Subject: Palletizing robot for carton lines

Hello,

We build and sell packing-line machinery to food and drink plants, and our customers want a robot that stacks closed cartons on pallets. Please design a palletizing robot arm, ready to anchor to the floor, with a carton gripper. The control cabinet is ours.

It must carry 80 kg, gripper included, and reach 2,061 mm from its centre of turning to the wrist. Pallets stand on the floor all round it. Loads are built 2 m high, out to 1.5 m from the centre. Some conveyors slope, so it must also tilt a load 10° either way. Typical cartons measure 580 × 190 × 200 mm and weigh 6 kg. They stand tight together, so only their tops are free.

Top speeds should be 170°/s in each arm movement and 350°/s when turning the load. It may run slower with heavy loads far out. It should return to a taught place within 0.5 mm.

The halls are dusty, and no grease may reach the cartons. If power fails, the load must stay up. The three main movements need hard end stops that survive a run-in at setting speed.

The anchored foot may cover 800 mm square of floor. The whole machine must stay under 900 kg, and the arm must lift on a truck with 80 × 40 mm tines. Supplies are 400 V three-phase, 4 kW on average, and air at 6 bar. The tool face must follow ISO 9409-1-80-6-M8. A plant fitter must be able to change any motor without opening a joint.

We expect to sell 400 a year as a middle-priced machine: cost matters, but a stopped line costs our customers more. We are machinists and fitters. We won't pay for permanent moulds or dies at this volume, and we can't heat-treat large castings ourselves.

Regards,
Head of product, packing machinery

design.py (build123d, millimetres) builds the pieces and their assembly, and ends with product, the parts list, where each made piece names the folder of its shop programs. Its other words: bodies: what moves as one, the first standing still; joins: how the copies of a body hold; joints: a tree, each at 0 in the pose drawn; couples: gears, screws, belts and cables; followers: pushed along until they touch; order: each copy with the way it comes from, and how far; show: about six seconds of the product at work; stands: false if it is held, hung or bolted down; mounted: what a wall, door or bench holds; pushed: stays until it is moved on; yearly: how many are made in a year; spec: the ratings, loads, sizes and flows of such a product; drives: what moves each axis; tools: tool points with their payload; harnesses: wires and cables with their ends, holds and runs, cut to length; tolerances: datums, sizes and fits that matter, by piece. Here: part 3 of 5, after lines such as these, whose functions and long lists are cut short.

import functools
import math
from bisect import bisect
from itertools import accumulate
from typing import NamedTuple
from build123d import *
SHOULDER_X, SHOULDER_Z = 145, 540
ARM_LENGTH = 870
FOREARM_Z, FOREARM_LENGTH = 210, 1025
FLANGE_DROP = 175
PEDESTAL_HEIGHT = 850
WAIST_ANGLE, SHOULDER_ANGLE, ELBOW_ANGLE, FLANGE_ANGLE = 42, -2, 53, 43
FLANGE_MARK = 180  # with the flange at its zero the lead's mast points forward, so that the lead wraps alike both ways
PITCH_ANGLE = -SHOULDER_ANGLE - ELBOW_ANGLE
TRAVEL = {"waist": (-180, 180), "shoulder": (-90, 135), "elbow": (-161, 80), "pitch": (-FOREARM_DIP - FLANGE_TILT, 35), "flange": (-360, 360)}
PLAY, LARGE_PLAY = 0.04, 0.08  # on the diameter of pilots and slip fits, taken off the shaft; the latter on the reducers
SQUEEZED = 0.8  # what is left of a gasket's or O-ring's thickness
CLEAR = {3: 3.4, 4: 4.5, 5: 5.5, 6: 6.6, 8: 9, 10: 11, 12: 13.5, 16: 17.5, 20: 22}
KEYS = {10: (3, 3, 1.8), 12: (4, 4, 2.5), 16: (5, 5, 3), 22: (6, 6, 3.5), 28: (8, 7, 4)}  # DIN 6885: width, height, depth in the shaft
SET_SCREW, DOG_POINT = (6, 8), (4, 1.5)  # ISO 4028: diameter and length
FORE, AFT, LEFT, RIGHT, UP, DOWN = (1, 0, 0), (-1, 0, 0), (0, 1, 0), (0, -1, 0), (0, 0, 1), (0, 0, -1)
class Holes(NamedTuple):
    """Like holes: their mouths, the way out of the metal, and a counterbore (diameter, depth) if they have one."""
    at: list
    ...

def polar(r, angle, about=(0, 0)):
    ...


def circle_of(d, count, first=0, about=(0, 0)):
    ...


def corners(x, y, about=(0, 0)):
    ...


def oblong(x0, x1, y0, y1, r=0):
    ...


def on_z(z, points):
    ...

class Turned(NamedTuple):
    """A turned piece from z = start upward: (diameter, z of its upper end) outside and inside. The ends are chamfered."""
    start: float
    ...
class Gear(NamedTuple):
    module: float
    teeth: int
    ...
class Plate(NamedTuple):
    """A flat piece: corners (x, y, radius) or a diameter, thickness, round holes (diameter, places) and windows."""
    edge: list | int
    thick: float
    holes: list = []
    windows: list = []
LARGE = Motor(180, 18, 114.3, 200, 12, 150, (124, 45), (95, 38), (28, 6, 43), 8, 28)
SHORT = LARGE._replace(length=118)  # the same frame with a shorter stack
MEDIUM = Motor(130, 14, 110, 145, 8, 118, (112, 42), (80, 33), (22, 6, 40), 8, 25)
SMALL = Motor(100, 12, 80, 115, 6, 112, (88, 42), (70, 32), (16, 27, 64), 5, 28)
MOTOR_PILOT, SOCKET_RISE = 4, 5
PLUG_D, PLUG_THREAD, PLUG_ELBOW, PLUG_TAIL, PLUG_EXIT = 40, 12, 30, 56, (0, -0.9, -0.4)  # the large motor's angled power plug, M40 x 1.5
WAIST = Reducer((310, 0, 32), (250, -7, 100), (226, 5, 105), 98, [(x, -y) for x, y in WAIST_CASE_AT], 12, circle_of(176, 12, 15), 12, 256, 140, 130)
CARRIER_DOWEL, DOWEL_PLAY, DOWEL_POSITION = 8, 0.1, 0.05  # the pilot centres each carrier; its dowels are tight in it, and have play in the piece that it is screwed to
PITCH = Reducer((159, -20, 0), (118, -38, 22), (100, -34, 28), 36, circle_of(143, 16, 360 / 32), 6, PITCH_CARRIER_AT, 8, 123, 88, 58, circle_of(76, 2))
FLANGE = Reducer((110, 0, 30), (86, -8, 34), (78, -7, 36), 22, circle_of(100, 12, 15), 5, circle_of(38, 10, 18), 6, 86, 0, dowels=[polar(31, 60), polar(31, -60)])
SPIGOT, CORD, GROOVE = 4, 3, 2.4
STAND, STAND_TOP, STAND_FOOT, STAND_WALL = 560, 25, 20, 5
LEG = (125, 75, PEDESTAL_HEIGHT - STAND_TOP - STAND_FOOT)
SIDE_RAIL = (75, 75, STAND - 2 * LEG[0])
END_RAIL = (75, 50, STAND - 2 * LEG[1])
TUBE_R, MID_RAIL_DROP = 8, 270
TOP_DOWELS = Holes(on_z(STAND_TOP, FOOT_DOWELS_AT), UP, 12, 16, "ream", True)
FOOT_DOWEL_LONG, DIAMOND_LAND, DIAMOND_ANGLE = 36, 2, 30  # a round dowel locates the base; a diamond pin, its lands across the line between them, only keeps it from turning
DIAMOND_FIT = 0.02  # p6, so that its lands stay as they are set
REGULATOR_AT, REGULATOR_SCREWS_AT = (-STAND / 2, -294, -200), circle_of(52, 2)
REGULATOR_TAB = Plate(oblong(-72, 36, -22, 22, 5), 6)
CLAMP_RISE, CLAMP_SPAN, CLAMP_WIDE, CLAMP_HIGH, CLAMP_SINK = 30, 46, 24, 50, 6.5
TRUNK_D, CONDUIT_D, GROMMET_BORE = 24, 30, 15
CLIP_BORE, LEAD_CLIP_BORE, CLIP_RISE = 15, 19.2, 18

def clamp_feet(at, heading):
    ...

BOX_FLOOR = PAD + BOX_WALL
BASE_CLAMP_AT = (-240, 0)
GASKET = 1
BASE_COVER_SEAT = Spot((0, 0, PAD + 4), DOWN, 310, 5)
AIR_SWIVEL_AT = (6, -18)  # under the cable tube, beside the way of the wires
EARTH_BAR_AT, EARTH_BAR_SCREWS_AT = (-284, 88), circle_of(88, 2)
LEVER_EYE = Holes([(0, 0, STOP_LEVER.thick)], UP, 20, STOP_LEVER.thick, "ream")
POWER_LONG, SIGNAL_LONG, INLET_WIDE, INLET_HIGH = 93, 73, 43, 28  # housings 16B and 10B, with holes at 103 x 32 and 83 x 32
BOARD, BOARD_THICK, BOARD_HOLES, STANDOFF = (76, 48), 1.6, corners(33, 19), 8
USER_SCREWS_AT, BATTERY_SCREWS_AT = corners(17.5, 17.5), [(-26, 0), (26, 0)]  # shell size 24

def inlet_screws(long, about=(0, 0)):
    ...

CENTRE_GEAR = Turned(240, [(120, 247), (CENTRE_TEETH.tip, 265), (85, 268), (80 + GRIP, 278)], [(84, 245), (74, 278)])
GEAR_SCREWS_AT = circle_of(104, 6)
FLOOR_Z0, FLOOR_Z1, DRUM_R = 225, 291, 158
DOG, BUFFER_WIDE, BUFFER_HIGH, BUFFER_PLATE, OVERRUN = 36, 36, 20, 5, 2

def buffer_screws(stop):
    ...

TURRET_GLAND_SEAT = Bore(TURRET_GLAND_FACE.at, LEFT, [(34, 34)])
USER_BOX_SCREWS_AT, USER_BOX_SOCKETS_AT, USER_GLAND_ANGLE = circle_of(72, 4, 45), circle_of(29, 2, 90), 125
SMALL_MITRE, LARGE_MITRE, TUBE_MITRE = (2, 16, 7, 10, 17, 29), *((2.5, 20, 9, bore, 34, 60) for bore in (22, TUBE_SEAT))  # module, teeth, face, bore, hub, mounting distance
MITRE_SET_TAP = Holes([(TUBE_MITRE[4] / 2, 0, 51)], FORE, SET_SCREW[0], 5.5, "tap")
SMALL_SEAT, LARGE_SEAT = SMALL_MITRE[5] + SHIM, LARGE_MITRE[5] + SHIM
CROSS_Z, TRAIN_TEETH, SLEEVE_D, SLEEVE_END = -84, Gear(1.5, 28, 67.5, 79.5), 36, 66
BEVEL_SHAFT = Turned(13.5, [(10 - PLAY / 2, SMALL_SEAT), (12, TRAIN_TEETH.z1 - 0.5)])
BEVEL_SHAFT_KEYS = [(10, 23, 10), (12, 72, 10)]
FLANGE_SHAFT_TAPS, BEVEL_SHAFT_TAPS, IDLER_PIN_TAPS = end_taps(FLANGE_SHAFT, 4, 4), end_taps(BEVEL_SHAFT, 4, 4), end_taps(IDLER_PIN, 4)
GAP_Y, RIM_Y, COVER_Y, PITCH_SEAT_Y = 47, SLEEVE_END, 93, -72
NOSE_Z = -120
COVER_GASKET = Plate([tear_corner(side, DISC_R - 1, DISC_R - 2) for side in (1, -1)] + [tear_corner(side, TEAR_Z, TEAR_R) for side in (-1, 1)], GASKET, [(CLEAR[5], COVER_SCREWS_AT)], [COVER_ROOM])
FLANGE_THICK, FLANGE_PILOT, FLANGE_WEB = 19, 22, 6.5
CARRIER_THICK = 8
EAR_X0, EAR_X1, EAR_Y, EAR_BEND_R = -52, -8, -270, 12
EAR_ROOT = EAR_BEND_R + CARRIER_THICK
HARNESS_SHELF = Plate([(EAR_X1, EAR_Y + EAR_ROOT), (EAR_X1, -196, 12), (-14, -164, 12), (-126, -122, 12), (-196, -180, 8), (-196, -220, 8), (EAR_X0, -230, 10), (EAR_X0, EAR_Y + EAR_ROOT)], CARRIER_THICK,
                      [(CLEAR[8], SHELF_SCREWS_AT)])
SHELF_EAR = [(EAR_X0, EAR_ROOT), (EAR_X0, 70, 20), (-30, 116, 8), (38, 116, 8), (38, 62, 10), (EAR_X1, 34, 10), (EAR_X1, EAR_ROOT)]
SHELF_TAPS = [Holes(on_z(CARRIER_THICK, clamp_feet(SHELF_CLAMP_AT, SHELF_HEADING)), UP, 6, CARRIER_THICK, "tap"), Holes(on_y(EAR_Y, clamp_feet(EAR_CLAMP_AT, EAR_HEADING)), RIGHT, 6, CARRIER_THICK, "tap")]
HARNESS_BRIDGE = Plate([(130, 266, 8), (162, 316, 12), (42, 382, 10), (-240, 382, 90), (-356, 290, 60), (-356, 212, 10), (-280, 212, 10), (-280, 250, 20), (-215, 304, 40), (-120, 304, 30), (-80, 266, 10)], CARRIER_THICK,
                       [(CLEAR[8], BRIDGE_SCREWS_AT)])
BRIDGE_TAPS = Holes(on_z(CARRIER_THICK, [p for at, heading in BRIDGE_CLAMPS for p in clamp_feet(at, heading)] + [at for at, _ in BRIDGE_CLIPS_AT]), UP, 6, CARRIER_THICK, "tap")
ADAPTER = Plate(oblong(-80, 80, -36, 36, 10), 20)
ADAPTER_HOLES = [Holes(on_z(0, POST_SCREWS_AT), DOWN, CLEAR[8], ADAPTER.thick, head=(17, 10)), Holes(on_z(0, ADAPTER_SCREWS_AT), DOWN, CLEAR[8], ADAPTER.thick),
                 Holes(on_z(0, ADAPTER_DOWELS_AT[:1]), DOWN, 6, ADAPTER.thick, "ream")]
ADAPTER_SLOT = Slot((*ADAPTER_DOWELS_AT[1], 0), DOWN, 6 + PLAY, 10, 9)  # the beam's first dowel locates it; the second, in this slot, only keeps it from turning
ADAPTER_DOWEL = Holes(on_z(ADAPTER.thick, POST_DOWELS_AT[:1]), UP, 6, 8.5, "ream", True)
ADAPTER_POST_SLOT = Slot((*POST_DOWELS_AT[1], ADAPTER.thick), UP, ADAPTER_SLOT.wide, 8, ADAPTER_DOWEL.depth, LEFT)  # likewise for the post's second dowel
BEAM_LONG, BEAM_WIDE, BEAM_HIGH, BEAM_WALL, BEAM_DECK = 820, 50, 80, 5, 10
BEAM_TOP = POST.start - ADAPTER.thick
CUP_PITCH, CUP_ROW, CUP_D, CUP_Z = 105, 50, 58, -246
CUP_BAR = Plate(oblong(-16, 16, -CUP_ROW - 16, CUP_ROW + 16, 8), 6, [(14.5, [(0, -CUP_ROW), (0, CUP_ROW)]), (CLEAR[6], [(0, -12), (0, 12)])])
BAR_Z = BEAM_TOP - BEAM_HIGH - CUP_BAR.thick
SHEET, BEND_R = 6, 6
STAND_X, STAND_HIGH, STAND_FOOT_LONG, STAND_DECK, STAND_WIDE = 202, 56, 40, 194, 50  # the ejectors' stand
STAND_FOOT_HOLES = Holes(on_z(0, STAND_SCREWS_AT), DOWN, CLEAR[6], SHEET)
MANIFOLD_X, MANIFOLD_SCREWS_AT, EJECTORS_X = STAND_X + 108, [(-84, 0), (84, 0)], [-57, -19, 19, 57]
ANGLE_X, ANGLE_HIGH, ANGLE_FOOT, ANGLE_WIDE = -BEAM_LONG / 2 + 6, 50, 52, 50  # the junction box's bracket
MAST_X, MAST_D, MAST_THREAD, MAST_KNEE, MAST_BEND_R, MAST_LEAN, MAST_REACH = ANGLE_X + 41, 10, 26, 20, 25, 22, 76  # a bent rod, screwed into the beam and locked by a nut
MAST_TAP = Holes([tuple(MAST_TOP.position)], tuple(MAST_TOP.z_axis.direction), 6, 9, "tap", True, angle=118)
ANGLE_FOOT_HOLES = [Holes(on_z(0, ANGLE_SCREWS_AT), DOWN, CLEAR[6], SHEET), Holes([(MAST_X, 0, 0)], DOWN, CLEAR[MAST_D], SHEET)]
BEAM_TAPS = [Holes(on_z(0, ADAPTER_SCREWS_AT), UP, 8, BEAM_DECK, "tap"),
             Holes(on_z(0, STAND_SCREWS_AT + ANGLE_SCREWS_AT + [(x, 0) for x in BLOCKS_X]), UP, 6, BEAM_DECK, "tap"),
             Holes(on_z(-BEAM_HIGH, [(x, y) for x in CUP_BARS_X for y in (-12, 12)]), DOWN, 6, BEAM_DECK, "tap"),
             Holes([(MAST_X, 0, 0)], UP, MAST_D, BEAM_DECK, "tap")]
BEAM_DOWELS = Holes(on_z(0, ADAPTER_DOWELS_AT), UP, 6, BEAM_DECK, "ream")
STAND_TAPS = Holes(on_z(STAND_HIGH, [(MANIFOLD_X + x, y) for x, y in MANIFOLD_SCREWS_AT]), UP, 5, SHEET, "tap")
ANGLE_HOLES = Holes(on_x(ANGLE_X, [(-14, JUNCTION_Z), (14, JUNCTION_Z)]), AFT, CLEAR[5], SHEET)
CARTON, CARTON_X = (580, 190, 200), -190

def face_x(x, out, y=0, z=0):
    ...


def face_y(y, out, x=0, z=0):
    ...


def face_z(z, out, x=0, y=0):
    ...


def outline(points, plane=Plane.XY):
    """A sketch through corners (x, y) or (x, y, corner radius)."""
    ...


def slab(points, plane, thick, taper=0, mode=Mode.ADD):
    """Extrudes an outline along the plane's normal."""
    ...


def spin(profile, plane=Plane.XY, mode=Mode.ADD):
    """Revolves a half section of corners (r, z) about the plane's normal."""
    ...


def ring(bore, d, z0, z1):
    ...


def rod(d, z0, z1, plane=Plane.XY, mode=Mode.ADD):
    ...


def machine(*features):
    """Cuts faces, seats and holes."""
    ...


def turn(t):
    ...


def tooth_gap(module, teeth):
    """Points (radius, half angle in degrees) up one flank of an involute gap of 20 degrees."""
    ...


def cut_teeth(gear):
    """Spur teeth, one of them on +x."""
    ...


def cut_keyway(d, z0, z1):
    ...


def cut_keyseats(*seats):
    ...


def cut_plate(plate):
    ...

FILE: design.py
def make_cover_gasket():
    with BuildPart() as plate:
        cut_plate(COVER_GASKET)
    return plate.part


def make_harness_shelf():
    with BuildPart() as shelf:
        cut_plate(HARNESS_SHELF)
        revolve(outline(oblong(EAR_X0, EAR_X1, 0, CARRIER_THICK), face_y(EAR_Y + EAR_ROOT, -1)), Axis((0, EAR_Y + EAR_ROOT, EAR_ROOT), AFT), 90)
        slab(SHELF_EAR, face_y(EAR_Y + CARRIER_THICK, -1), CARRIER_THICK)
        machine(*SHELF_TAPS)
    return shelf.part


def make_harness_bridge():
    with BuildPart() as plate:
        cut_plate(HARNESS_BRIDGE)
        machine(BRIDGE_TAPS)
    return plate.part


def make_adapter_plate():
    with BuildPart() as plate:
        cut_plate(ADAPTER)
        machine(*ADAPTER_HOLES, ADAPTER_SLOT, ADAPTER_DOWEL, ADAPTER_POST_SLOT)
    return plate.part


def make_cup_bar():
    with BuildPart() as plate:
        cut_plate(CUP_BAR)
    return plate.part


def make_encoder_board():
    with BuildPart() as board:
        cut_plate(Plate(corners(BOARD[0] / 2, BOARD[1] / 2), BOARD_THICK, [(3.2, BOARD_HOLES)]))
    return board.part


def make_ejector_stand():
    with BuildPart() as stand:
        x, t, r, top = STAND_X, SHEET, BEND_R, STAND_HIGH
        slab([(x - STAND_FOOT_LONG, 0), (x + t, 0, r + t), (x + t, top - t, r), (x + r + t + STAND_DECK, top - t), (x + r + t + STAND_DECK, top), (x, top, r + t), (x, t, r), (x - STAND_FOOT_LONG, t)],
             face_y(STAND_WIDE / 2, -1), STAND_WIDE)
        machine(STAND_FOOT_HOLES, STAND_TAPS)
    return stand.part


def make_box_bracket():
    with BuildPart() as bracket:
        x, t, r = ANGLE_X, SHEET, BEND_R
        slab([(x, 0, r + t), (x + ANGLE_FOOT, 0), (x + ANGLE_FOOT, t), (x + t, t, r), (x + t, ANGLE_HIGH), (x, ANGLE_HIGH)], face_y(ANGLE_WIDE / 2, -1), ANGLE_WIDE)
        machine(*ANGLE_FOOT_HOLES, ANGLE_HOLES)
    return bracket.part


def make_lead_mast():
    with BuildPart() as mast:
        with BuildLine(Plane.XZ):
            foot = Line((MAST_X, -BEAM_DECK), (MAST_X, MAST_KNEE))
            knee = JernArc(foot @ 1, foot % 1, MAST_BEND_R, MAST_LEAN)
            PolarLine(knee @ 1, MAST_REACH, 90 + MAST_LEAN)
        with BuildSketch(face_z(-BEAM_DECK, 1, MAST_X)):
            Circle(MAST_D / 2)
        sweep()
        machine(MAST_TAP)
    return mast.part


# ---- Sawn pieces


def box_tube(wide, high, long):
    w, h, t = wide / 2, high / 2, STAND_WALL
    cut_plate(Plate(oblong(-w, w, -h, h, TUBE_R), long, [], [oblong(t - w, w - t, t - h, h - t, TUBE_R - t)]))


def make_pedestal_leg():
    with BuildPart() as leg:
        box_tube(*LEG)
    return leg.part


def make_side_rail():
    with BuildPart() as rail:
        box_tube(*SIDE_RAIL)
    return rail.part


def make_end_rail():
    with BuildPart() as rail:
        box_tube(*END_RAIL)
    return rail.part


def beam_section():
    """The extrusion's outline, with two grooves a side, and its two voids."""
    w, inner = BEAM_WIDE / 2, BEAM_WIDE / 2 - BEAM_WALL - 2
    side = [(w - 2, 0), (w, -2), *[p for z in (-BEAM_HIGH / 4, -3 * BEAM_HIGH / 4) for p in ((w, z + 4), (w - 2, z + 4), (w - 2, z - 4), (w, z - 4))], (w, 2 - BEAM_HIGH), (w - 2, -BEAM_HIGH)]
    web = (BEAM_HIGH - BEAM_WALL) / 2
    return side + [(-y, z) for y, z in side[::-1]], [corners(inner, (web - BEAM_DECK) / 2, (0, z)) for z in (-(web + BEAM_DECK) / 2, (web + BEAM_DECK) / 2 - BEAM_HIGH)]


def make_gripper_beam():
    with BuildPart() as beam:
        edge, voids = beam_section()
        slab(edge, face_x(-BEAM_LONG / 2, 1), BEAM_LONG)
        for void in voids:
            slab(void, face_x(-BEAM_LONG / 2, 1), BEAM_LONG, mode=Mode.SUBTRACT)
        machine(*BEAM_TAPS, BEAM_DOWELS)
    return beam.part


# ---- Standard parts


@functools.cache
def make_cap_screw(d, long):
    """ISO 4762."""
    head, key = {3: (5.5, 2.5), 4: (7, 3), 5: (8.5, 4), 6: (10, 5), 8: (13, 6), 10: (16, 8), 12: (18, 10), 16: (24, 14), 20: (30, 17)}[d]
    with BuildPart() as screw:
        spin([(0, -long), (d / 2 - 0.5, -long), (d / 2, 0.5 - long), (d / 2, 0), (head / 2, 0), (head / 2, 0.9 * d), (0.45 * head, d), (0, d)])
        slab(hexagon(key), face_z(d, -1), 0.55 * d, mode=Mode.SUBTRACT)
    return screw.part


def make_shoulder_screw():
    """ISO 7379, 20 x 40 with M16; z = 0 under the shoulder."""
    with BuildPart() as screw:
        turn(Turned(-22, [(16, 0), (LEVER_EYE.d - 0.3, 0.6), (LEVER_EYE.d - 0.05, 40), (30, 54)], lead=0.8))
        slab(hexagon(10), face_z(54, -1), 8, mode=Mode.SUBTRACT)
    return screw.part


def make_set_screw():
    """ISO 4028."""
    (d, long), (dog, high) = SET_SCREW, DOG_POINT
    with BuildPart() as screw:
        spin([(0, -long), ((dog - PLAY) / 2, -long), ((dog - PLAY) / 2, high - long), (d / 2, high + 1 - long), (d / 2, 0), (0, 0)])
        slab(hexagon(d / 2), face_z(0, -1), 2, mode=Mode.SUBTRACT)
    return screw.part


def hexagon(across):
    return circle_of(across / math.cos(math.radians(30)), 6)


def make_ring(bore, d, wide):
    """A washer, a shim pack or a standoff."""
    with BuildPart() as part:
        spin(ring(bore, d, 0, wide))
    return part.part


def make_circlip(d, wide, thick):
    with BuildPart() as clip:
        spin(ring(d - 2 * wide, d, 0, thick))
        slab(oblong(0, d, -d / 10, d / 10), Plane.XY, thick, mode=Mode.SUBTRACT)
    return clip.part


def make_dowel(d, long):
    with BuildPart() as dowel:
        turn(Turned(0, [(d, long)], lead=d / 10))
    return dowel.part


def make_diamond_pin():
    d, shank, slope = TOP_DOWELS.d, TOP_DOWELS.depth, math.tan(math.radians(DIAMOND_ANGLE))
    tip = (d - DOWEL_PLAY) / 2 + DIAMOND_LAND / 2 / slope
    with BuildPart() as pin:
        turn(Turned(0, [(d + DIAMOND_FIT, shank), (d - DOWEL_PLAY, FOOT_DOWEL_LONG)], lead=d / 10))
        for side in (1, -1):
            slab([(0, tip), (side * tip * slope, 0), (0, -tip), (side * d, -tip), (side * d, tip)], face_z(shank, 1), FOOT_DOWEL_LONG - shank, mode=Mode.SUBTRACT)
    return pin.part


def make_key(d, long):
    wide, high, deep = KEYS[d]
    with BuildPart() as key:
        with BuildSketch(face_x(d / 2 - deep, 1)):
            SlotOverall(long, wide, rotation=90)
        extrude(amount=high)
    return key.part


def make_bearing_ring(bore, d, wide, outer):
    """One ring of a deep-groove ball bearing; the balls go with the outer one."""
    land = bore + 0.32 * (d - bore)
    with BuildPart() as part:
        turn(Turned(0, [(d, wide)], [(land + 0.6, wide)], 0.3) if outer else Turned(0, [(land, wide)], [(bore, wide)], 0.1))
    return part.part


def make_sealed_ring(bore, d, wide, outer):
    """One ring of a sealed ball bearing; the row of balls is drawn on the inner one."""
    mid, ball = (bore + d) / 4, 0.14 * (d - bore)
    with BuildPart() as part:
        with BuildSketch(Plane.XZ):
            with Locations((d / 2 if outer else bore / 2, 0)):
                Rectangle(0.16 * (d - bore), wide, align=(Align.MAX if outer else Align.MIN, Align.MIN))
            with Locations((mid, wide / 2)):
                Circle(ball + 0.03 * outer, mode=Mode.SUBTRACT if outer else Mode.ADD)
        revolve(axis=Axis.Z)
    return part.part


def make_lip_seal(bore, d, wide):
    """Its open side, which faces the grease, is at z = 0."""
    r, o, t = bore / 2, d / 2, 2 if wide > 4 else 1
    lip = [(r + u * t, v * t) for u, v in ((0.3, 1.75), (-0.1, 1), (0.3, 0.4), (1.2, 0.4))]
    with BuildPart() as seal:
        spin([(o, 0), (o, wide), (lip[0][0], wide), *lip, (lip[-1][0], wide - t), (o - t, wide - t), (o - t, 0)])
    return seal.part


def make_o_ring(bore, cord=CORD):
    with BuildPart() as o_ring:
        Torus((bore + cord) / 2, cord / 2)
    return o_ring.part


def make_grease_fitting(kind):
    """DIN 71412 nipple, DIN 3405 flush nipple or DIN 910 plug, M10 x 1."""
    with BuildPart() as fitting:
        rod(10, -7, 0)
        slab(hexagon(12), Plane.XY, 5)
        if kind == "nipple":
            spin([(0, 5), (3.5, 5), (2.4, 9), (3.25, 11), (2, 13), (0, 13)])
        if kind == "flush":
            spin([(0, 3), (4, 5), (0, 5)], mode=Mode.SUBTRACT)
    return fitting.part


def make_buffer(stop, z0, z1, hole):
    """One layer of a buffer: its steel plate, or the urethane that is bonded to it."""
    with BuildPart() as buffer:
        slab(oblong(-stop.long / 2, stop.long / 2, -BUFFER_WIDE / 2, BUFFER_WIDE / 2, 4), Plane.XY.offset(z0), z1 - z0)
        machine(Holes(on_z(z1, buffer_screws(stop)), UP, hole, z1 - z0))
    return buffer.part


def make_clamp(bore):
    with BuildPart() as clamp:
        slab(oblong(-CLAMP_SPAN / 2 - 8, CLAMP_SPAN / 2 + 8, 0, CLAMP_HIGH, 2), face_x(-CLAMP_WIDE / 2, 1), CLAMP_WIDE)
        r, w = bore / 2, CLAMP_WIDE / 2
        spin([(0, -w), (r + 2, -w), (r, 3 - w), (r, w - 3), (r + 2, w), (0, w)], face_x(0, 1, 0, CLAMP_RISE), Mode.SUBTRACT)
        machine(Holes(on_z(CLAMP_HIGH, clamp_feet((0, 0), 0)), UP, CLEAR[6], CLAMP_HIGH, head=(11, CLAMP_SINK)))
    return clamp.part


def make_grommet():
    with BuildPart() as grommet:
        turn(Turned(-12, [(TURRET_GLAND_SEAT.steps[0][0] + 0.4, 0), (42, 3)], [(GROMMET_BORE, 3)], 1))
    return grommet.part


def make_clip(bore):
    """A rubber-lined clamp on an M6 stud."""
    with BuildPart() as clip:
        rod(6, -6.5, 0)
        rod(14, 0, CLIP_RISE - bore / 2 - 1)
        spin(ring(bore, bore + 7, -8, 8), face_x(0, 1, 0, CLIP_RISE))
    return clip.part


# ---- Motors


def octagon(across, diagonal):
    h, c = across / 2, diagonal / math.sqrt(2) - across / 2
    return [(h, -c), (h, c), (c, h), (-c, h), (-h, c), (-h, -c), (-c, -h), (c, -h)]

def motor_sockets(m):
    """The mouths of the power socket and of the encoder socket."""
    rise, z = (SOCKET_RISE + PLUG_THREAD, 21.5) if m is LARGE else (SOCKET_RISE, 17)
    return [(m.brake[0] / 2 + rise, 0, z - m.length - m.brake[1]), (m.encoder[0] / 2 + SOCKET_RISE, 0, -m.length - m.brake[1] - m.encoder[1] / 2)]


def motor_key(m):
    return m.shaft[2] - 3 - m.key / 2


def motor_end_tap(m):
    return Holes([(0, 0, m.shaft[2])], UP, m.end_screw, 18, "tap", True)


def make_stator(m):
    journal, waist = m.shaft[0] + 6, m.circle - 1.5 * m.screw - 5
    with BuildPart() as stator:
        slab(octagon(m.side, 1.14 * m.circle), face_z(0, -1), m.flange)
        rod(min(waist, m.side) - 8, -m.length, -m.flange)
        for top, long in ((m.flange, 14), (m.flange + 17, m.length - m.flange - 36), (m.length - 16, 16)):
            slab(octagon(m.side - 4, waist), face_z(-top, -1), long)
        turn(Turned(-1, [(m.pilot - PLAY, MOTOR_PILOT)]))
        spin(ring(m.pilot + 2, m.pilot + 8, -1.6, 0), mode=Mode.SUBTRACT)
        rod(0.55 * m.side, 12 - m.length, -m.flange, mode=Mode.SUBTRACT)
        rod(journal + 0.1, -m.length, MOTOR_PILOT, mode=Mode.SUBTRACT)
        machine(Holes(on_z(0, circle_of(m.circle, 4, 135)), UP, CLEAR[m.screw], m.flange))
    return stator.part


def make_rotor(m):
    d, shoulder, end = m.shaft
    back, journal = -m.length - m.brake[1], d + 6
    with BuildPart() as rotor:
        turn(Turned(back - 16, [(0.6 * m.encoder[0], back - 14), (10, back + 22), (0.7 * m.brake[0], back + 28), (journal, 12.1 - m.length),
                                (0.55 * m.side - 1.6, -m.flange - 0.1), (journal, shoulder), (d - PLAY / 2, end)]))
        cut_keyseats((d, motor_key(m), m.key))
        machine(motor_end_tap(m))
    return rotor.part


def make_brake(m):
    (d, long), (x, _, z) = m.brake, motor_sockets(m)[0]
    back = -m.length - long
    with BuildPart() as brake:
        spin([(6, back), (d / 2, back, 6), (d / 2, -m.length), (m.shaft[0] / 2 + 4, -m.length), (m.shaft[0] / 2 + 4, back + 28.2), (0.36 * d, back + 28.2), (0.36 * d, back + 21.8), (6, back + 21.8)])
        socket = PLUG_D if m is LARGE else 23
        half = max(16, socket / 2 + 1)
        slab(oblong(-half, half, -half, half, 4), face_x(d / 2 - 6, 1, 0, z), 9)
        rod(socket, d / 2, x, face_x(0, 1, 0, z))
    return brake.part


def make_encoder(m):
    (d, long), (x, _, z) = m.encoder, motor_sockets(m)[1]
    top = -m.length - m.brake[1]
    with BuildPart() as encoder:
        spin([(0, top - long), (d / 2 - 1, top - long, 7), (d / 2, top), (6, top), (6, top - 13), (0.33 * d, top - 13), (0.33 * d, top - 20), (0, top - 20)])
        rod(15, d / 2 - 4, x, face_x(0, 1, 0, z))
    return encoder.part


def make_motor_plug():
    r = PLUG_D / 2
    with BuildPart() as plug:
        spin([(r, -PLUG_THREAD), (r + 3, -PLUG_THREAD), (r + 3, 8, 1), (r, 8), (r, PLUG_ELBOW + r, 12), (0, PLUG_ELBOW + r), (0, 0), (r, 0)])
        spin([(0, 0), (16, 0), (16, PLUG_TAIL - 16, 2), (12, PLUG_TAIL - 16), (12, PLUG_TAIL, 3), (0, PLUG_TAIL)], face_x(0, 1, 0, PLUG_ELBOW))
    return plug.part


# ---- Reducers and mitre gears


def cut_groove(bore, z, into):
    spin(ring(bore - 1, bore + 2 * CORD + 1.4, z, z + into * GROOVE), mode=Mode.SUBTRACT)


def main_bearings(unit, gap, mode):
    """The two rows of angular-contact balls between carrier and case."""
    (d, low, high), (_, bottom, top) = unit.carrier, unit.case
    with Locations((0, 0, max(low, bottom) + 13), (0, 0, min(high, top) - 13)):
        Torus(d / 2, d / 34 + gap, mode=mode)


def case_holes(unit):
    _, low, high = unit.flange
    if unit is WAIST:
        return Holes(on_z(high, unit.case_holes), UP, CLEAR[unit.case_screw], high - low, head=(20, 13))
    return Holes(on_z(low, unit.case_holes), DOWN, CLEAR[unit.case_screw], high - low)


def carrier_holes(unit):
    _, low, high = unit.carrier
    d = unit.carrier_screw
    if unit is PITCH:
        return Holes(on_z(low, unit.carrier_holes), DOWN, CLEAR[d], high - low, head=(1.5 * d + 2, d + 2))
    return Holes(on_z(high, unit.carrier_holes), UP, d, 12 if unit is FLANGE else 25, "tap", True)


def carrier_dowels(unit):
    return Holes(on_z(unit.carrier[2], unit.dowels), UP, CARRIER_DOWEL, 8 if unit is FLANGE else 11, "ream", True)


def make_reducer_case(unit):
    d, low, high = unit.case
    with BuildPart() as case:
        turn(Turned(low, [(d - LARGE_PLAY, unit.flange[1]), (unit.flange[0], unit.flange[2]), (d - LARGE_PLAY, high)], [(unit.carrier[0] + 1, high)], 1))
        main_bearings(unit, 0.05, Mode.SUBTRACT)
        if unit is not FLANGE:
            cut_groove(unit.case_ring, unit.flange[1], 1)
        if unit is PITCH:
            cut_groove(unit.case_ring, unit.flange[2], -1)
            for angle in (50, 230):  # a bridge carries the tail of the input shaft
                slab(oblong(20, d / 2 - 4, -5, 5), Plane.XY.offset(low).rotated((0, 0, angle)), 3)
            spin(ring(unit.bore, unit.bore + 12, low, low + 3))
        machine(case_holes(unit))
    return case.part


def make_reducer_carrier(unit):
    d, low, high = unit.carrier
    end = high + SPIGOT * bool(unit.spigot)
    with BuildPart() as carrier:
        turn(Turned(low, [(d - LARGE_PLAY, high)] + [(unit.spigot - PLAY, end)] * bool(unit.spigot), [(unit.bore, end)], 1))
        main_bearings(unit, 0, Mode.ADD)
        cut_groove(unit.carrier_ring, high, -1)
        if unit.spigot:
            rod(unit.bore + 10, low + 20, low + 44, mode=Mode.SUBTRACT)
            machine(Holes(on_z(low, circle_of(unit.bore + 6, 3, 60)), DOWN, 9, end - low))  # the grease's way past the cranks and discs
        machine(carrier_holes(unit))
        if unit.dowels:
            machine(carrier_dowels(unit))
    return carrier.part


def make_flange_carrier():
    """Closed toward the tool; it holds the input shaft on two bearings, drawn as one collar."""
    d, low, high = FLANGE.carrier
    with BuildPart() as carrier:
        turn(Turned(low, [(d - LARGE_PLAY, high), (FLANGE_PILOT - PLAY, high + 3)], [(FLANGE.bore, low + 3), (FLANGE.bore + 4, high - 9), (FLANGE.bore, high - 6)], 0.8))
        main_bearings(FLANGE, 0, Mode.ADD)
        machine(carrier_holes(FLANGE), carrier_dowels(FLANGE))
    return carrier.part


WAIST_INPUT_TAPS = Holes(on_z(FLOOR_Z0 - CENTRE_GEAR.start, GEAR_SCREWS_AT), DOWN, 6, 12, "tap")
PITCH_INPUT_END = -PITCH_SEAT_Y - 22
PITCH_INPUT_TAP = Holes([(0, 0, PITCH_INPUT_END)], UP, 5, 12, "tap", True)
PITCH_INPUT_KEY = (LARGE_MITRE[3], 19 - PITCH_SEAT_Y - LARGE_SEAT, 25)


def input_journal(unit):
    low = unit.carrier[1]
    return [(unit.bore - 0.1, low + 20.05), (unit.bore + 9.9, low + 43.95)]


def make_waist_input():
    z = WAIST_INPUT_TAPS.at[0][2]
    with BuildPart() as sleeve:
        turn(Turned(z - SPIGOT, [(84 - PLAY, z), (120, z + 12), *input_journal(WAIST), (96, 90)], [(74, 90)]))
        machine(WAIST_INPUT_TAPS)
    return sleeve.part


def make_pitch_input():
    seat = -PITCH_SEAT_Y - LARGE_SEAT
    with BuildPart() as shaft:
        turn(Turned(PITCH.case[1], [*input_journal(PITCH), (30, seat), (LARGE_MITRE[3] - PLAY / 2, PITCH_INPUT_END)]))
        cut_keyseats(PITCH_INPUT_KEY)
        machine(PITCH_INPUT_TAP)
    return shaft.part


def make_flange_input():
    """z = 0 at the apex of its mitre gear."""
    low, high = (CROSS_Z - NOSE_Z + z for z in FLANGE.carrier[1:])
    with BuildPart() as shaft:
        turn(Turned(BEVEL_SHAFT.start, [BEVEL_SHAFT.outside[0], (FLANGE.bore - 0.1, low + 3.05), (FLANGE.bore + 3.9, high - 9.05)]))
        cut_keyseats(BEVEL_SHAFT_KEYS[0])
        machine(BEVEL_SHAFT_TAPS[1])
    return shaft.part


def make_input_gear(m, hub, unit, end):
    """A reducer's input gear, as it sits on the motor's shaft."""
    d, shoulder, tip = m.shaft
    teeth = Gear(1.5, int((unit.bore - 2) / 1.5) - 2, end - 18, end)
    with BuildPart() as gear:
        turn(Turned(shoulder, [(hub, tip + 7), (teeth.tip, end)], [(d, tip + 1), (CLEAR[m.end_screw], end)]))
        cut_keyway(d, shoulder, tip)
        cut_teeth(teeth)
    return gear.part


def mitre_front(mitre):
    module, teeth, face = mitre[:3]
    r = module * teeth / 2
    return round((r + 1.25 * module / math.sqrt(2)) * (1 - face / r / math.sqrt(2)) + 0.75, 1)


def make_mitre(mitre):
    """A straight mitre gear with its apex at the origin and a tooth on +x."""
    module, teeth, face, bore, hub, back = mitre
    r, step, front = module * teeth / 2, module / math.sqrt(2), mitre_front(mitre)
    cone = r * math.sqrt(2)
    toe = 1 - face / cone
    flank = [polar(q, a + 0.1) for q, a in tooth_gap(module, teeth * math.sqrt(2))]
    gap = [((x / math.sqrt(2), y * side, 2 * r - x / math.sqrt(2))) for side in (1, -1) for x, y in flank[::side]]
    with BuildPart() as cutter:
        loft([Face(Wire.make_polygon([Vector(p) * f for p in gap])) for f in (toe - 0.05, 1.05)], ruled=True)
    with BuildPart() as gear:
        heel = r + 2.2 * step
        spin([(bore / 2, front), (2 * r * toe - front, front), ((r + step) * toe, (r - step) * toe), (r + step, r - step), (2 * r - heel, heel), (hub / 2, heel), (hub / 2, back), (bore / 2, back)])
        with PolarLocations(0, teeth, 180 / teeth):
            add(cutter.part, mode=Mode.SUBTRACT)
        if mitre is TUBE_MITRE:
            machine(MITRE_SET_TAP)
        else:
            cut_keyway(bore, 0, back)
    return gear.part


# ---- Electric and pneumatic units: z = 0 on the face that carries them


def make_inlet(long):
    with BuildPart() as inlet:
        cut_plate(Plate(oblong(-INLET_WIDE / 2, INLET_WIDE / 2, -long / 2 - 10, long / 2 + 10, 4), 4, [(CLEAR[4], inlet_screws(long))]))
        slab(oblong(-INLET_WIDE / 2, INLET_WIDE / 2, -long / 2, long / 2, 4), Plane.XY, INLET_HIGH)
        slab(oblong(-17, 17, 5 - long / 2, long / 2 - 5, 3), face_z(0, -1), 10)
        for x, y in corners(1, 1):  # locking levers
            slab(oblong(y * long / 3 - 6, y * long / 3 + 6, 10, INLET_HIGH + 14, 5), face_x(x * INLET_WIDE / 2 + min(x, 0) * 3, 1), 3)
    return inlet.part


HOOD_HIGH, GLAND_HIGH = 58, 24


def make_hood(long, gland):
    with BuildPart() as hood:
        slab(oblong(-INLET_WIDE / 2, INLET_WIDE / 2, -long / 2, long / 2, 7), Plane.XY, HOOD_HIGH, 3)
        slab(hexagon(gland + 2), Plane((0, 0, HOOD_HIGH), x_dir=LEFT), 8)
        spin([(0, HOOD_HIGH), (gland / 2, HOOD_HIGH), (gland / 2, HOOD_HIGH + GLAND_HIGH, 3), (0, HOOD_HIGH + GLAND_HIGH)])
    return hood.part


def make_user_socket():
    with BuildPart() as socket:
        cut_plate(Plate(oblong(-22.5, 22.5, -22.5, 22.5, 5), 4, [(CLEAR[4], USER_SCREWS_AT)]))
        spin([(0, -10), (17, -10), (17, 8), (20, 8), (20, 24, 2), (0, 24)])
    return socket.part


def make_air_inlet():
    with BuildPart() as union:
        turn(Turned(-26, [(15, -12), (16, 0), (17, 30)], [(6, 30)]))
        slab(hexagon(22), Plane.XY, 8)
        rod(6, 0, 8, mode=Mode.SUBTRACT)
    return union.part


SWIVEL_PORTS, SWIVEL_TAP = [((0, -20, 24), RIGHT), ((0, 0, 54), UP)], Holes([(0, 0, 0)], DOWN, 8, 11, "tap", True)


def make_air_swivel():
    """The upper port spins on ball bearings; it is drawn as one with the body."""
    with BuildPart() as union:
        slab(oblong(-11, 11, -11, 11, 3), Plane.XY, 36)
        for at, out in SWIVEL_PORTS:
            rod(14, -20, 0, Plane(at, z_dir=out))
        machine(SWIVEL_TAP)
    return union.part


def make_port_plug():
    with BuildPart() as plug:
        rod(16, -12, 0)
        slab(hexagon(22), Plane.XY, 6)
    return plug.part


def make_nut(d, across, high):
    with BuildPart() as nut:
        cut_plate(Plate(hexagon(across), high, [(d, [(0, 0)])]))
    return nut.part


def make_battery():
    with BuildPart() as pack:
        cut_plate(Plate(oblong(-31, 31, -9, 9, 3), 4, [(CLEAR[4], BATTERY_SCREWS_AT)]))
        slab(oblong(-18, 18, 0, 20, 7), face_x(-21, 1), 42)
    return pack.part


EARTH_BAR_HIGH, EARTH_WAYS_X = 13, [9 * (k - 3.5) for k in range(8)]


def make_earth_bar():
    with BuildPart() as bar:
        cut_plate(Plate(oblong(-50, 50, -5, 5), EARTH_BAR_HIGH, [(CLEAR[5], EARTH_BAR_SCREWS_AT)]))
        with Locations(*[(x, 0, EARTH_BAR_HIGH) for x in EARTH_WAYS_X]):
            Cylinder(3.5, 6)
    return bar.part


def make_regulator():
    """Hangs from z = 0, with its knob toward +y."""
    with BuildPart() as unit:
        cut_plate(Plate(oblong(-32, 32, -14, 14, 4), 3, [(CLEAR[5], REGULATOR_SCREWS_AT)]))
        slab(oblong(-20, 20, -22, 22, 4), Plane.XY.offset(3), 52)
        spin([(0, -118), (5, -118), (5, -105), (18, -105, 9), (19, 22), (14, 22), (14, 66, 3), (0, 66)], face_y(0, 1, 0, 31))
    return unit.part


def make_user_box():
    with BuildPart() as box:
        rod(88, 0, 5)
        machine(Holes(on_z(5, USER_BOX_SCREWS_AT), UP, CLEAR[5], 5))
        spin([(0, 5), (29, 5), (28, 34, 1), (0, 34)])
        for at in USER_BOX_SOCKETS_AT:
            rod(23, 34, 44, face_z(0, 1, *at))
        rod(16, 20, 42, face_x(0, 1, 0, 20))
    return box.part


def make_air_block(long, ports):
    """A distributor with push-in ports (place, way out), held by one screw."""
    with BuildPart() as block:
        cut_plate(Plate(oblong(-long / 2, long / 2, -12, 12, 3), BLOCK_HIGH, [(CLEAR[6], [(0, 0)])]))
        for at, out in ports:
            rod(12, -10, 0, Plane(at, z_dir=out))
    return block.part


BLOCK_HIGH = 16
ARM_AIR_PORTS = [((-24, 0, 9.5), AFT), ((24, 0, 9.5), FORE)]
BLOCK_OUTLETS, BLOCK_INLET = [((x, y, 21), UP) for x, y in ((-28, 5), (-14, -5), (14, 5), (28, -5))], ((0, -20, 8), RIGHT)
MANIFOLD, EJECTOR = (190, 50, 16), (32, 44, 62)
MANIFOLD_HOLES = Holes(on_z(MANIFOLD[2], MANIFOLD_SCREWS_AT), UP, CLEAR[5], MANIFOLD[2], head=(10, 2))


def make_manifold():
    with BuildPart() as manifold:
        cut_plate(Plate(oblong(-MANIFOLD[0] / 2, MANIFOLD[0] / 2, -MANIFOLD[1] / 2, MANIFOLD[1] / 2, 3), MANIFOLD[2]))
        machine(MANIFOLD_HOLES)
    return manifold.part


def make_ejector():
    wide, deep, high = EJECTOR
    with BuildPart() as ejector:
        slab(oblong(-wide / 2, wide / 2, -deep / 2, deep / 2, 4), Plane.XY, 26)
        spin([(0, 26), (wide / 2 - 1, 26), (wide / 2 - 1, high, 3), (0, high)])
    return ejector.part


JUNCTION_TAPS = Holes(on_z(0, circle_of(28, 2)), DOWN, 5, 10, "tap", True)


def make_junction_box():
    """With the carton sensor on its outer side."""
    with BuildPart() as box:
        slab(oblong(-45, 45, -58, 12, 6), Plane.XY, 56)
        slab(oblong(20, 45, -50, -8, 3), Plane.XY.offset(56), 70)
        slab(oblong(-27, 27, -60, -24), Plane.XY, 8, mode=Mode.SUBTRACT)
        machine(JUNCTION_TAPS)
    return box.part


STEM_TOP, CUP_HIGH = 44, 26
STEM_LOW = CUP_Z + CUP_HIGH - BAR_Z


def make_stem():
    """A sprung level compensator; z = 0 under the bar."""
    with BuildPart() as stem:
        turn(Turned(STEM_LOW - 8, [(10, STEM_LOW), (16, STEM_LOW + 6), (9, -6), (14, 22), (12, STEM_TOP)]))
        slab(hexagon(19), face_z(0, -1), 6)
        rod(4, STEM_LOW - 8, STEM_TOP, mode=Mode.SUBTRACT)
    return stem.part


CUP_INSERT = Turned(13, [(24, 15.5), (15, CUP_HIGH)], [(10, CUP_HIGH)], 0.2)
CUP_TAP = Holes([(0, 0, CUP_HIGH)], UP, 10, 13, fine=1.25)


def make_cup():
    r, ((plate, top), (neck, _)), low = CUP_D / 2, CUP_INSERT.outside, CUP_INSERT.start
    with BuildPart() as cup:
        spin([(r, 0), (r, 1.5), (14, 17, 6), (10, CUP_HIGH - 2), (neck / 2, CUP_HIGH - 2), (neck / 2, top), (plate / 2, top), (plate / 2, low), (5, low), (5, low - 2), (12, low - 2), (r - 3, 0)])
    return cup.part


def make_cup_insert():
    with BuildPart() as insert:
        turn(CUP_INSERT)
    return insert.part


def make_carton():
    with BuildPart() as carton:
        Box(*CARTON, align=(Align.CENTER, Align.CENTER, Align.MAX))
    return carton.part


# ---- Where each copy sits
TURRET = Pos(0, 0, PEDESTAL_HEIGHT) * Rot(0, 0, 180)
BASE = TURRET * Rot(0, 0, -WAIST_ANGLE)
LOWER = TURRET * Pos(SHOULDER_X, 0, SHOULDER_Z) * Rot(0, SHOULDER_ANGLE, 0)
UPPER = LOWER * Pos(0, 0, ARM_LENGTH) * Rot(0, ELBOW_ANGLE, 0)
SHAFTS = UPPER * face_x(0, 1, 0, FOREARM_Z).location
NECK = UPPER * Pos(FOREARM_LENGTH, 0, FOREARM_Z)
WRIST = NECK * Rot(0, PITCH_ANGLE, 0)
TOOL = WRIST * Pos(0, 0, -FLANGE_DROP) * Rot(0, 0, FLANGE_MARK + FLANGE_ANGLE)
BEAM = TOOL * Pos(0, 0, BEAM_TOP)

BLUE, CREAM, YELLOW, BLACK = "#1c339e paint", "#c9cdbd paint", "#d6a93c paint", "#111114 paint"
IRON, CAST_ALUMINIUM, ALUMINIUM, STEEL, GEAR_STEEL, SHAFT_STEEL = "ductile iron", "aluminium A356", "aluminium 6061-T6", "mild steel S235", "case-hardening steel 16MnCr5", "steel C45"
ALLOY_STEEL = "alloy steel 42CrMo4"
# The foundry delivers the A356 castings in T6 (solution-treated at 540 C, quenched, aged at 155 C): 165 MPa yield, 235 MPa tensile
PIECES, COPIES, JOINS = {}, {}, []


def point(frame, at=(0, 0, 0)):
    return [round(v, 3) for v in (frame * Pos(*at)).position]


def way(frame, along=UP):
    return [round(v, 7) for v in ((frame * Pos(*along)).position - frame.position).normalized()]


def on(frame, at, out, x=None):
    return frame * Plane(at, x_dir=x, z_dir=out).location


def up(place, z):
    return place * Pos(0, 0, z)


def fit(name, body, *places):
    """Adds copies of a piece to a body, and gives their names."""
    there = COPIES.setdefault(name, [])
    there += [(body, place) for place in places]
    return [f"{name}-{k + 1}" for k in range(len(there) - len(places), len(there))]


def made(name, material, finish):
    PIECES[name] = {"folder": name.lower().replace(" ", "_"), "material": material, "finish": finish}
    return name


def bought(name, sold_as, finish=None, grams=None, *tapped, male=(), **more):
    threads = [{"male": False, "d": f.d, "pitch": f.pitch, "from": list(at), "to": list(Vector(at) - Vector(f.out) * f.depth)} for f in tapped for at in f.at]
    threads += [{"male": True, "d": d, "pitch": pitch, "from": [0, 0, z0], "to": [0, 0, z1]} for d, pitch, z0, z1 in male]
    PIECES[name] = {key: value for key, value in {"bought": sold_as, "finish": finish, "grams": grams, "threads": threads, **more}.items() if value}
    return name


def screws(body, frame, holes, grip, long):
    """Cap screws in tapped holes, their heads `grip` over the mouths."""
    # Class 12.9, but 8.8 where they clamp aluminium; set with thread locker, which also seals the holes that open into a grease chamber; it is not drawn
    name = bought(f"Screw M{holes.d}x{long}", f"ISO4762 M{holes.d}x{long}")
    return fit(name, body, *[up(on(frame, at, holes.out), grip) for at in holes.at])


def join(kind, copies, *others):
    JOINS.extend([a, b, kind] for a in copies for group in others for b in group)
    return copies


def place_of(copy):
    name, _, number = copy.rpartition("-")
    return COPIES[name][int(number) - 1][1]


def put(copies, along=UP, travel=60, frame=None):
    """A step of the order; the way is taken in the first copy's own frame, unless another is given."""
    return {"put": copies, "from": way(frame or place_of(copies[0]), along), "travel": travel}


def led(copies, frame, *moves):
    """A step of several straight moves, from the place outward."""
    return {"put": copies, "path": [point(Location((0, 0, 0), frame.orientation), move) for move in moves]}


def drive(body, frame, holes, grip, long):
    return put(screws(body, frame, holes, grip, long), travel=long + 2)


WASHERS = {"Washer M8": (8.4, 16, 1.6), "Washer M10": (10.5, 20, 2), "Washer M20": (21, 37, 3), "Seal washer M8": (8.7, 13, 1), "Disc washer M8": (8.4, 13, 1.4), "Disc washer M12": (12.6, 18, 2.2)}


def washered(body, frame, holes, grip, long, kind="Washer"):
    """Screws on plain washers, on bonded seals, or on the disc washers that a reducer's carrier takes."""
    name = f"{kind} M{holes.d}"
    size = "{} x {} x {}".format(*WASHERS[name])
    sold_as, finish, material = {"Washer": (f"ISO7089 M{holes.d}", None, None), "Seal washer": (f"steel washer with bonded sealing lip, {size}", "zinc steel", SHAFT_STEEL),
                                 "Disc washer": (f"hardened conical washer {size}, pressed flat", "blackened steel", "spring steel")}[kind]
    return [put(fit(bought(name, sold_as, finish, material=material), body, *[up(on(frame, at, holes.out), grip) for at in holes.at]), travel=10), drive(body, frame, holes, grip + WASHERS[name][2], long)]


def dowels(body, frame, holes, long, seat, deep=None):
    """Dowels, pressed to the floor of their holes unless a depth is given."""
    name = bought(f"Dowel {holes.d}x{long}", f"ISO2338 {holes.d}x{long}")
    return put(join("press", fit(name, body, *[up(on(frame, at, holes.out), -(deep or holes.depth)) for at in holes.at]), seat), travel=long)


def one_by_one(step):
    return [{**step, "put": [copy]} for copy in step["put"]]


def group(name, steps, frame, along, travel):
    return [{"group": name, "steps": steps}, {"put": ["@" + name], "from": way(frame, along), "travel": travel}]


def key(body, place, d, middle, long, shaft, end=1):
    """A key, brought along the shaft from its nearer end and pressed into its seat."""
    wide, high, deep = KEYS[d]
    name = bought(f"Key {wide}x{high}x{long}", f"parallel key DIN 6885 {wide} x {high} x {long}", "steel", material=SHAFT_STEEL)
    return led(join("press", fit(name, body, up(place, middle)), shaft), place, (deep + 0.5, 0, 0), (0, 0, 2 * end * long))


END_WASHERS = {15: (4, 1.5), 12: (4, 1), 22: (5, 2), 28: (5, 1.5), 36: (8, 3)}  # diameter: screw, thickness


def end_screw(body, place, tap, proud, d, long):
    """A washer and a screw that draw a hub onto its shaft."""
    name = bought(f"End washer {d}", f"shaft end washer {d} x {CLEAR[tap.d]} x {END_WASHERS[d][1]}", "steel", material=SHAFT_STEEL)
    return [put(fit(name, body, up(on(place, tap.at[0], tap.out), proud)), travel=8), drive(body, place, tap, proud + END_WASHERS[d][1], long)]


def o_ring(body, place, bore, z, into, cord=CORD):
    """An O-ring in a groove that is sunk from the face at z."""
    name = bought(f"O-ring {bore:g}x{cord}", f"ORING {bore:g}x{cord}", material="rubber NBR")
    return put(fit(name, body, up(place, z + into * 0.3 * cord)), (0, 0, -into), 160)


BEARINGS = {"608": (8, 22, 7), "6901": (12, 24, 6), "6001": (12, 28, 8), "6005": (25, 47, 12), "6205": (25, 52, 15), "6908": (40, 62, 12), "6816": (80, 100, 10)}
SEALED = ["6205", "6908", "6816"]  # greased for life; the others run open in their chamber's grease


def bearing(size, place, inner_body, shaft, outer_body, seat):
    sold_as = "ball bearing {} 2RS, {} x {} x {}".format(size, *BEARINGS[size]) if size in SEALED else f"BEARING {size}"
    return (join("press", fit(bought(f"Bearing {size} inner", sold_as, "steel"), inner_body, place), shaft)
            + join("press", fit(bought(f"Bearing {size} outer", sold_as, "steel"), outer_body, place), seat))


FAST_SEAL = "rubber FKM"  # on the input gears of shoulder and elbow, which run too fast for nitrile


def lip_seal(body, place, bore, d, seat, wide=8, material="rubber NBR"):
    return join("press", fit(bought(f"Lip seal {bore}", f"shaft seal DIN 3760 {bore} x {d} x {wide}", "black rubber", material=material), body, place), seat)


FITTINGS = {"Grease nipple": "grease nipple DIN 71412 M10x1", "Flush nipple": "flush grease nipple DIN 3405 M10x1", "Vent plug": "screw plug M10x1"}


def grease(body, frame, ports, *kinds):
    """An inlet nipple and a vent plug in turn, unless others are named."""
    kinds = [bought(name, FITTINGS[name], "zinc steel", 7, male=[(10, 1, 0, -7)]) for name in kinds or ("Grease nipple", "Vent plug")]
    return put([c for k, at in enumerate(ports.at) for c in fit(kinds[k % len(kinds)], body, on(frame, at, ports.out))], travel=10)


def clamps(body, bore, long, *places):
    name = bought(f"Harness clamp {bore}", f"hinged block clamp, bore {bore}", "black plastic", 60, material="PA6")
    feet = Holes(on_z(0, clamp_feet((0, 0), 0)), UP, 6, 0)
    return [step for place in places for step in (put(fit(name, body, place), travel=20), drive(body, place, feet, CLAMP_HIGH - CLAMP_SINK, long))]


def clips(name, bore, body, *places):
    return put(fit(bought(name, f"rubber-lined steel hose clamp {bore:.0f} mm on an M6 stud", "blackened steel", 25, male=[(6, 1, 0, -6.5)], material=SHAFT_STEEL), body, *places), travel=12)


def buffer(size, stop, body, flank):
    pad = f"urethane buffer pad {stop.long} x {BUFFER_WIDE} x {BUFFER_HIGH}, 95 Shore A, bonded to a steel plate"
    plate = fit(bought(f"{size} buffer plate", pad, BLUE, material=SHAFT_STEEL), body, flank)
    cushion = join("glue", fit(bought(f"{size} buffer", pad, "black rubber", material="urethane rubber"), body, flank), plate)
    return [put(plate + cushion, travel=10), drive(body, flank, Holes(on_z(0, buffer_screws(stop)), UP, 6, 0), BUFFER_PLATE, 16)]


def meshed(driver, teeth, place, own_teeth, contact):
    """Turns a gear's place until its teeth enter the driver's; also gives its turns for one turn of the driver."""
    angles, tangents = [], []
    for frame in (driver, place):
        p = (frame.inverse() * Pos(*contact)).position
        angles.append(math.degrees(math.atan2(p.Y, p.X)))
        tangents.append(Vector(way(frame, (-p.Y, p.X, 0))))
    sense = math.copysign(1, tangents[0].dot(tangents[1]))
    return place * Rot(0, 0, angles[1] + (180 - sense * angles[0] * teeth) / own_teeth), sense * teeth / own_teeth


MOTORS = {LARGE: ("Large", "4.4 kW 28 N m", (14500, 5700, 2800, 500)), SHORT: ("Short", "2.9 kW 18.5 N m", (11200, 4300, 2800, 500)),
          MEDIUM: ("Medium", "1.8 kW 11.5 N m", (6300, 2400, 1900, 400)), SMALL: ("Small", "0.8 kW 2.55 N m", (3000, 1200, 1000, 300))}
MOTOR_PINS = {"U": 1, "V": 2, "PE": 3, "BRAKE+": 4, "BRAKE-": 5, "W": 6}  # the third place of a 5 + PE insert is the leading contact, bonded to the shell


def motor(m, body, place, axis, spun):
    """A servo motor's four parts, and the steps that ready it with its O-ring and key."""
    size, rating, grams = MOTORS[m]
    sold_as = f"AC servo motor 400 V {rating}, 5000 rpm at most, with shaft seal, 24 V brake and absolute encoder, power socket 5 + PE "
    sold_as += "({})".format(", ".join(f"{pin} {net}" for net, pin in MOTOR_PINS.items()))
    stator = fit(bought(f"{size} motor stator", sold_as, BLACK, grams[0]), body, place)
    brake, encoder = (fit(bought(f"{size} motor {part}", sold_as, BLACK, g), body, place) for part, g in (("brake", grams[2]), ("encoder", grams[3])))
    rotor = fit(bought(f"{size} motor rotor", sold_as, "steel", grams[1], motor_end_tap(m)), f"{axis} rotor", spun)
    UNITS[axis] = {"motor": m, "place": place, "stator": stator[0], "rotor": rotor[0], "brake": brake[0], "encoder": encoder[0]}
    return [put(stator + rotor + brake + encoder), o_ring(body, place, round(m.pilot + 3), 0, -1, 2), key(f"{axis} rotor", spun, m.shaft[0], motor_key(m), m.key, rotor)]


def hinge(name, carrier, moves, place, along=UP, z=0, pose=None):
    travel = {} if pose is None else {"range": [end - pose for end in TRAVEL[name]]}
    JOINTS.append({"name": name, "type": "hinge", "on": carrier, "moves": moves, "at": point(place, Vector(along) * z), "axis": way(place, along), **travel})


def geared(name, carrier, place, z, driver, ratio, own, other, **more):
    """A shaft that turns in `carrier` and follows another joint."""
    hinge(name, carrier, name, place, z=z)
    COUPLES.append({"follows": name, "drive": driver, "ratio": ratio, "between": [own[0], other[0]], **more})


UNITS, JOINTS, COUPLES, ORDER = {}, [], [], []
RATIOS = {"waist": 35, "shoulder": 162, "elbow": 156, "pitch": 81, "flange": 41}  # of the reducers
hinge("waist", "base", "turret", TURRET, UP, 170, WAIST_ANGLE)
hinge("shoulder", "turret", "lower arm", LOWER, LEFT, -85, SHOULDER_ANGLE)
hinge("elbow", "lower arm", "upper arm", UPPER, LEFT, -90, ELBOW_ANGLE)
hinge("pitch", "upper arm", "wrist", WRIST, LEFT, -76, PITCH_ANGLE)
hinge("flange", "wrist", "tool", TOOL, UP, 28, FLANGE_ANGLE)


def reducer(axis, unit, place, rating, grams, case_body, carrier_body):
    sold_as = f"cycloidal reducer {RATIOS[axis]}:1, {rating} N m, with main bearings and output seal"
    taps = [[f] * (f.kind == "tap") for f in (case_holes(unit), carrier_holes(unit))]
    case = fit(bought(f"{axis.title()} reducer case", sold_as, BLUE, grams[0], *taps[0], material=ALLOY_STEEL), case_body, place[0])
    carrier = fit(bought(f"{axis.title()} reducer carrier", sold_as, "steel", grams[1], *taps[1], material=ALLOY_STEEL), carrier_body, place[1])
    rings = [o_ring(case_body, place[0], unit.case_ring, unit.flange[1], 1), o_ring(carrier_body, place[1], unit.carrier_ring, unit.carrier[2], -1)]
    return sold_as, case, carrier, rings


TAB = on(BASE, REGULATOR_AT, AFT, RIGHT)
REGULATOR = up(TAB, REGULATOR_TAB.thick)


def build_pedestal():
    """MAG-welded, then painted."""
    leg_x, leg_y, under = (STAND - LEG[0]) / 2, (STAND - LEG[1]) / 2, -STAND_TOP
    foot = fit(made("Pedestal foot", STEEL, CREAM), "base", up(BASE, -PEDESTAL_HEIGHT))
    top = fit(made("Pedestal top", STEEL, CREAM), "base", up(BASE, under))
    legs = join("weld", fit(made("Pedestal leg", STEEL, CREAM), "base", *[BASE * Pos(x, y, STAND_FOOT - PEDESTAL_HEIGHT) for x, y in corners(leg_x, leg_y)]), foot, top)
    steps = [put(foot), put(legs)]
    for drop in (MID_RAIL_DROP, 0):
        rails = []
        for side, pair in ((1, legs[:2]), (-1, legs[2:])):
            rails += join("weld", fit(made("Side rail", STEEL, CREAM), "base", on(BASE, (-SIDE_RAIL[2] / 2, side * leg_y, under - drop - SIDE_RAIL[1] / 2), FORE, LEFT)), pair)
        for side, pair in ((1, legs[::3]), (-1, legs[1:3])):
            rails += join("weld", fit(made("End rail", STEEL, CREAM), "base", on(BASE, (side * (STAND - END_RAIL[0]) / 2, side * END_RAIL[2] / 2, under - drop - END_RAIL[1] / 2), (0, -side, 0), (side, 0, 0))), pair)
        steps.append(put(rails, UP, drop + 90, BASE))
    tab = join("weld", fit(made("Regulator tab", STEEL, CREAM), "base", TAB), legs[2:3])
    return steps + [put(top), put(tab)], top


BASE_CLAMP, EARTH_BAR = BASE * Pos(*BASE_CLAMP_AT, BOX_FLOOR), BASE * Pos(*EARTH_BAR_AT, BOX_FLOOR)
AIR_SWIVEL = BASE * Pos(*AIR_SWIVEL_AT, BASE_COVER_SEAT.at[2] - GASKET * SQUEEZED) * Rot(0, 0, -60)
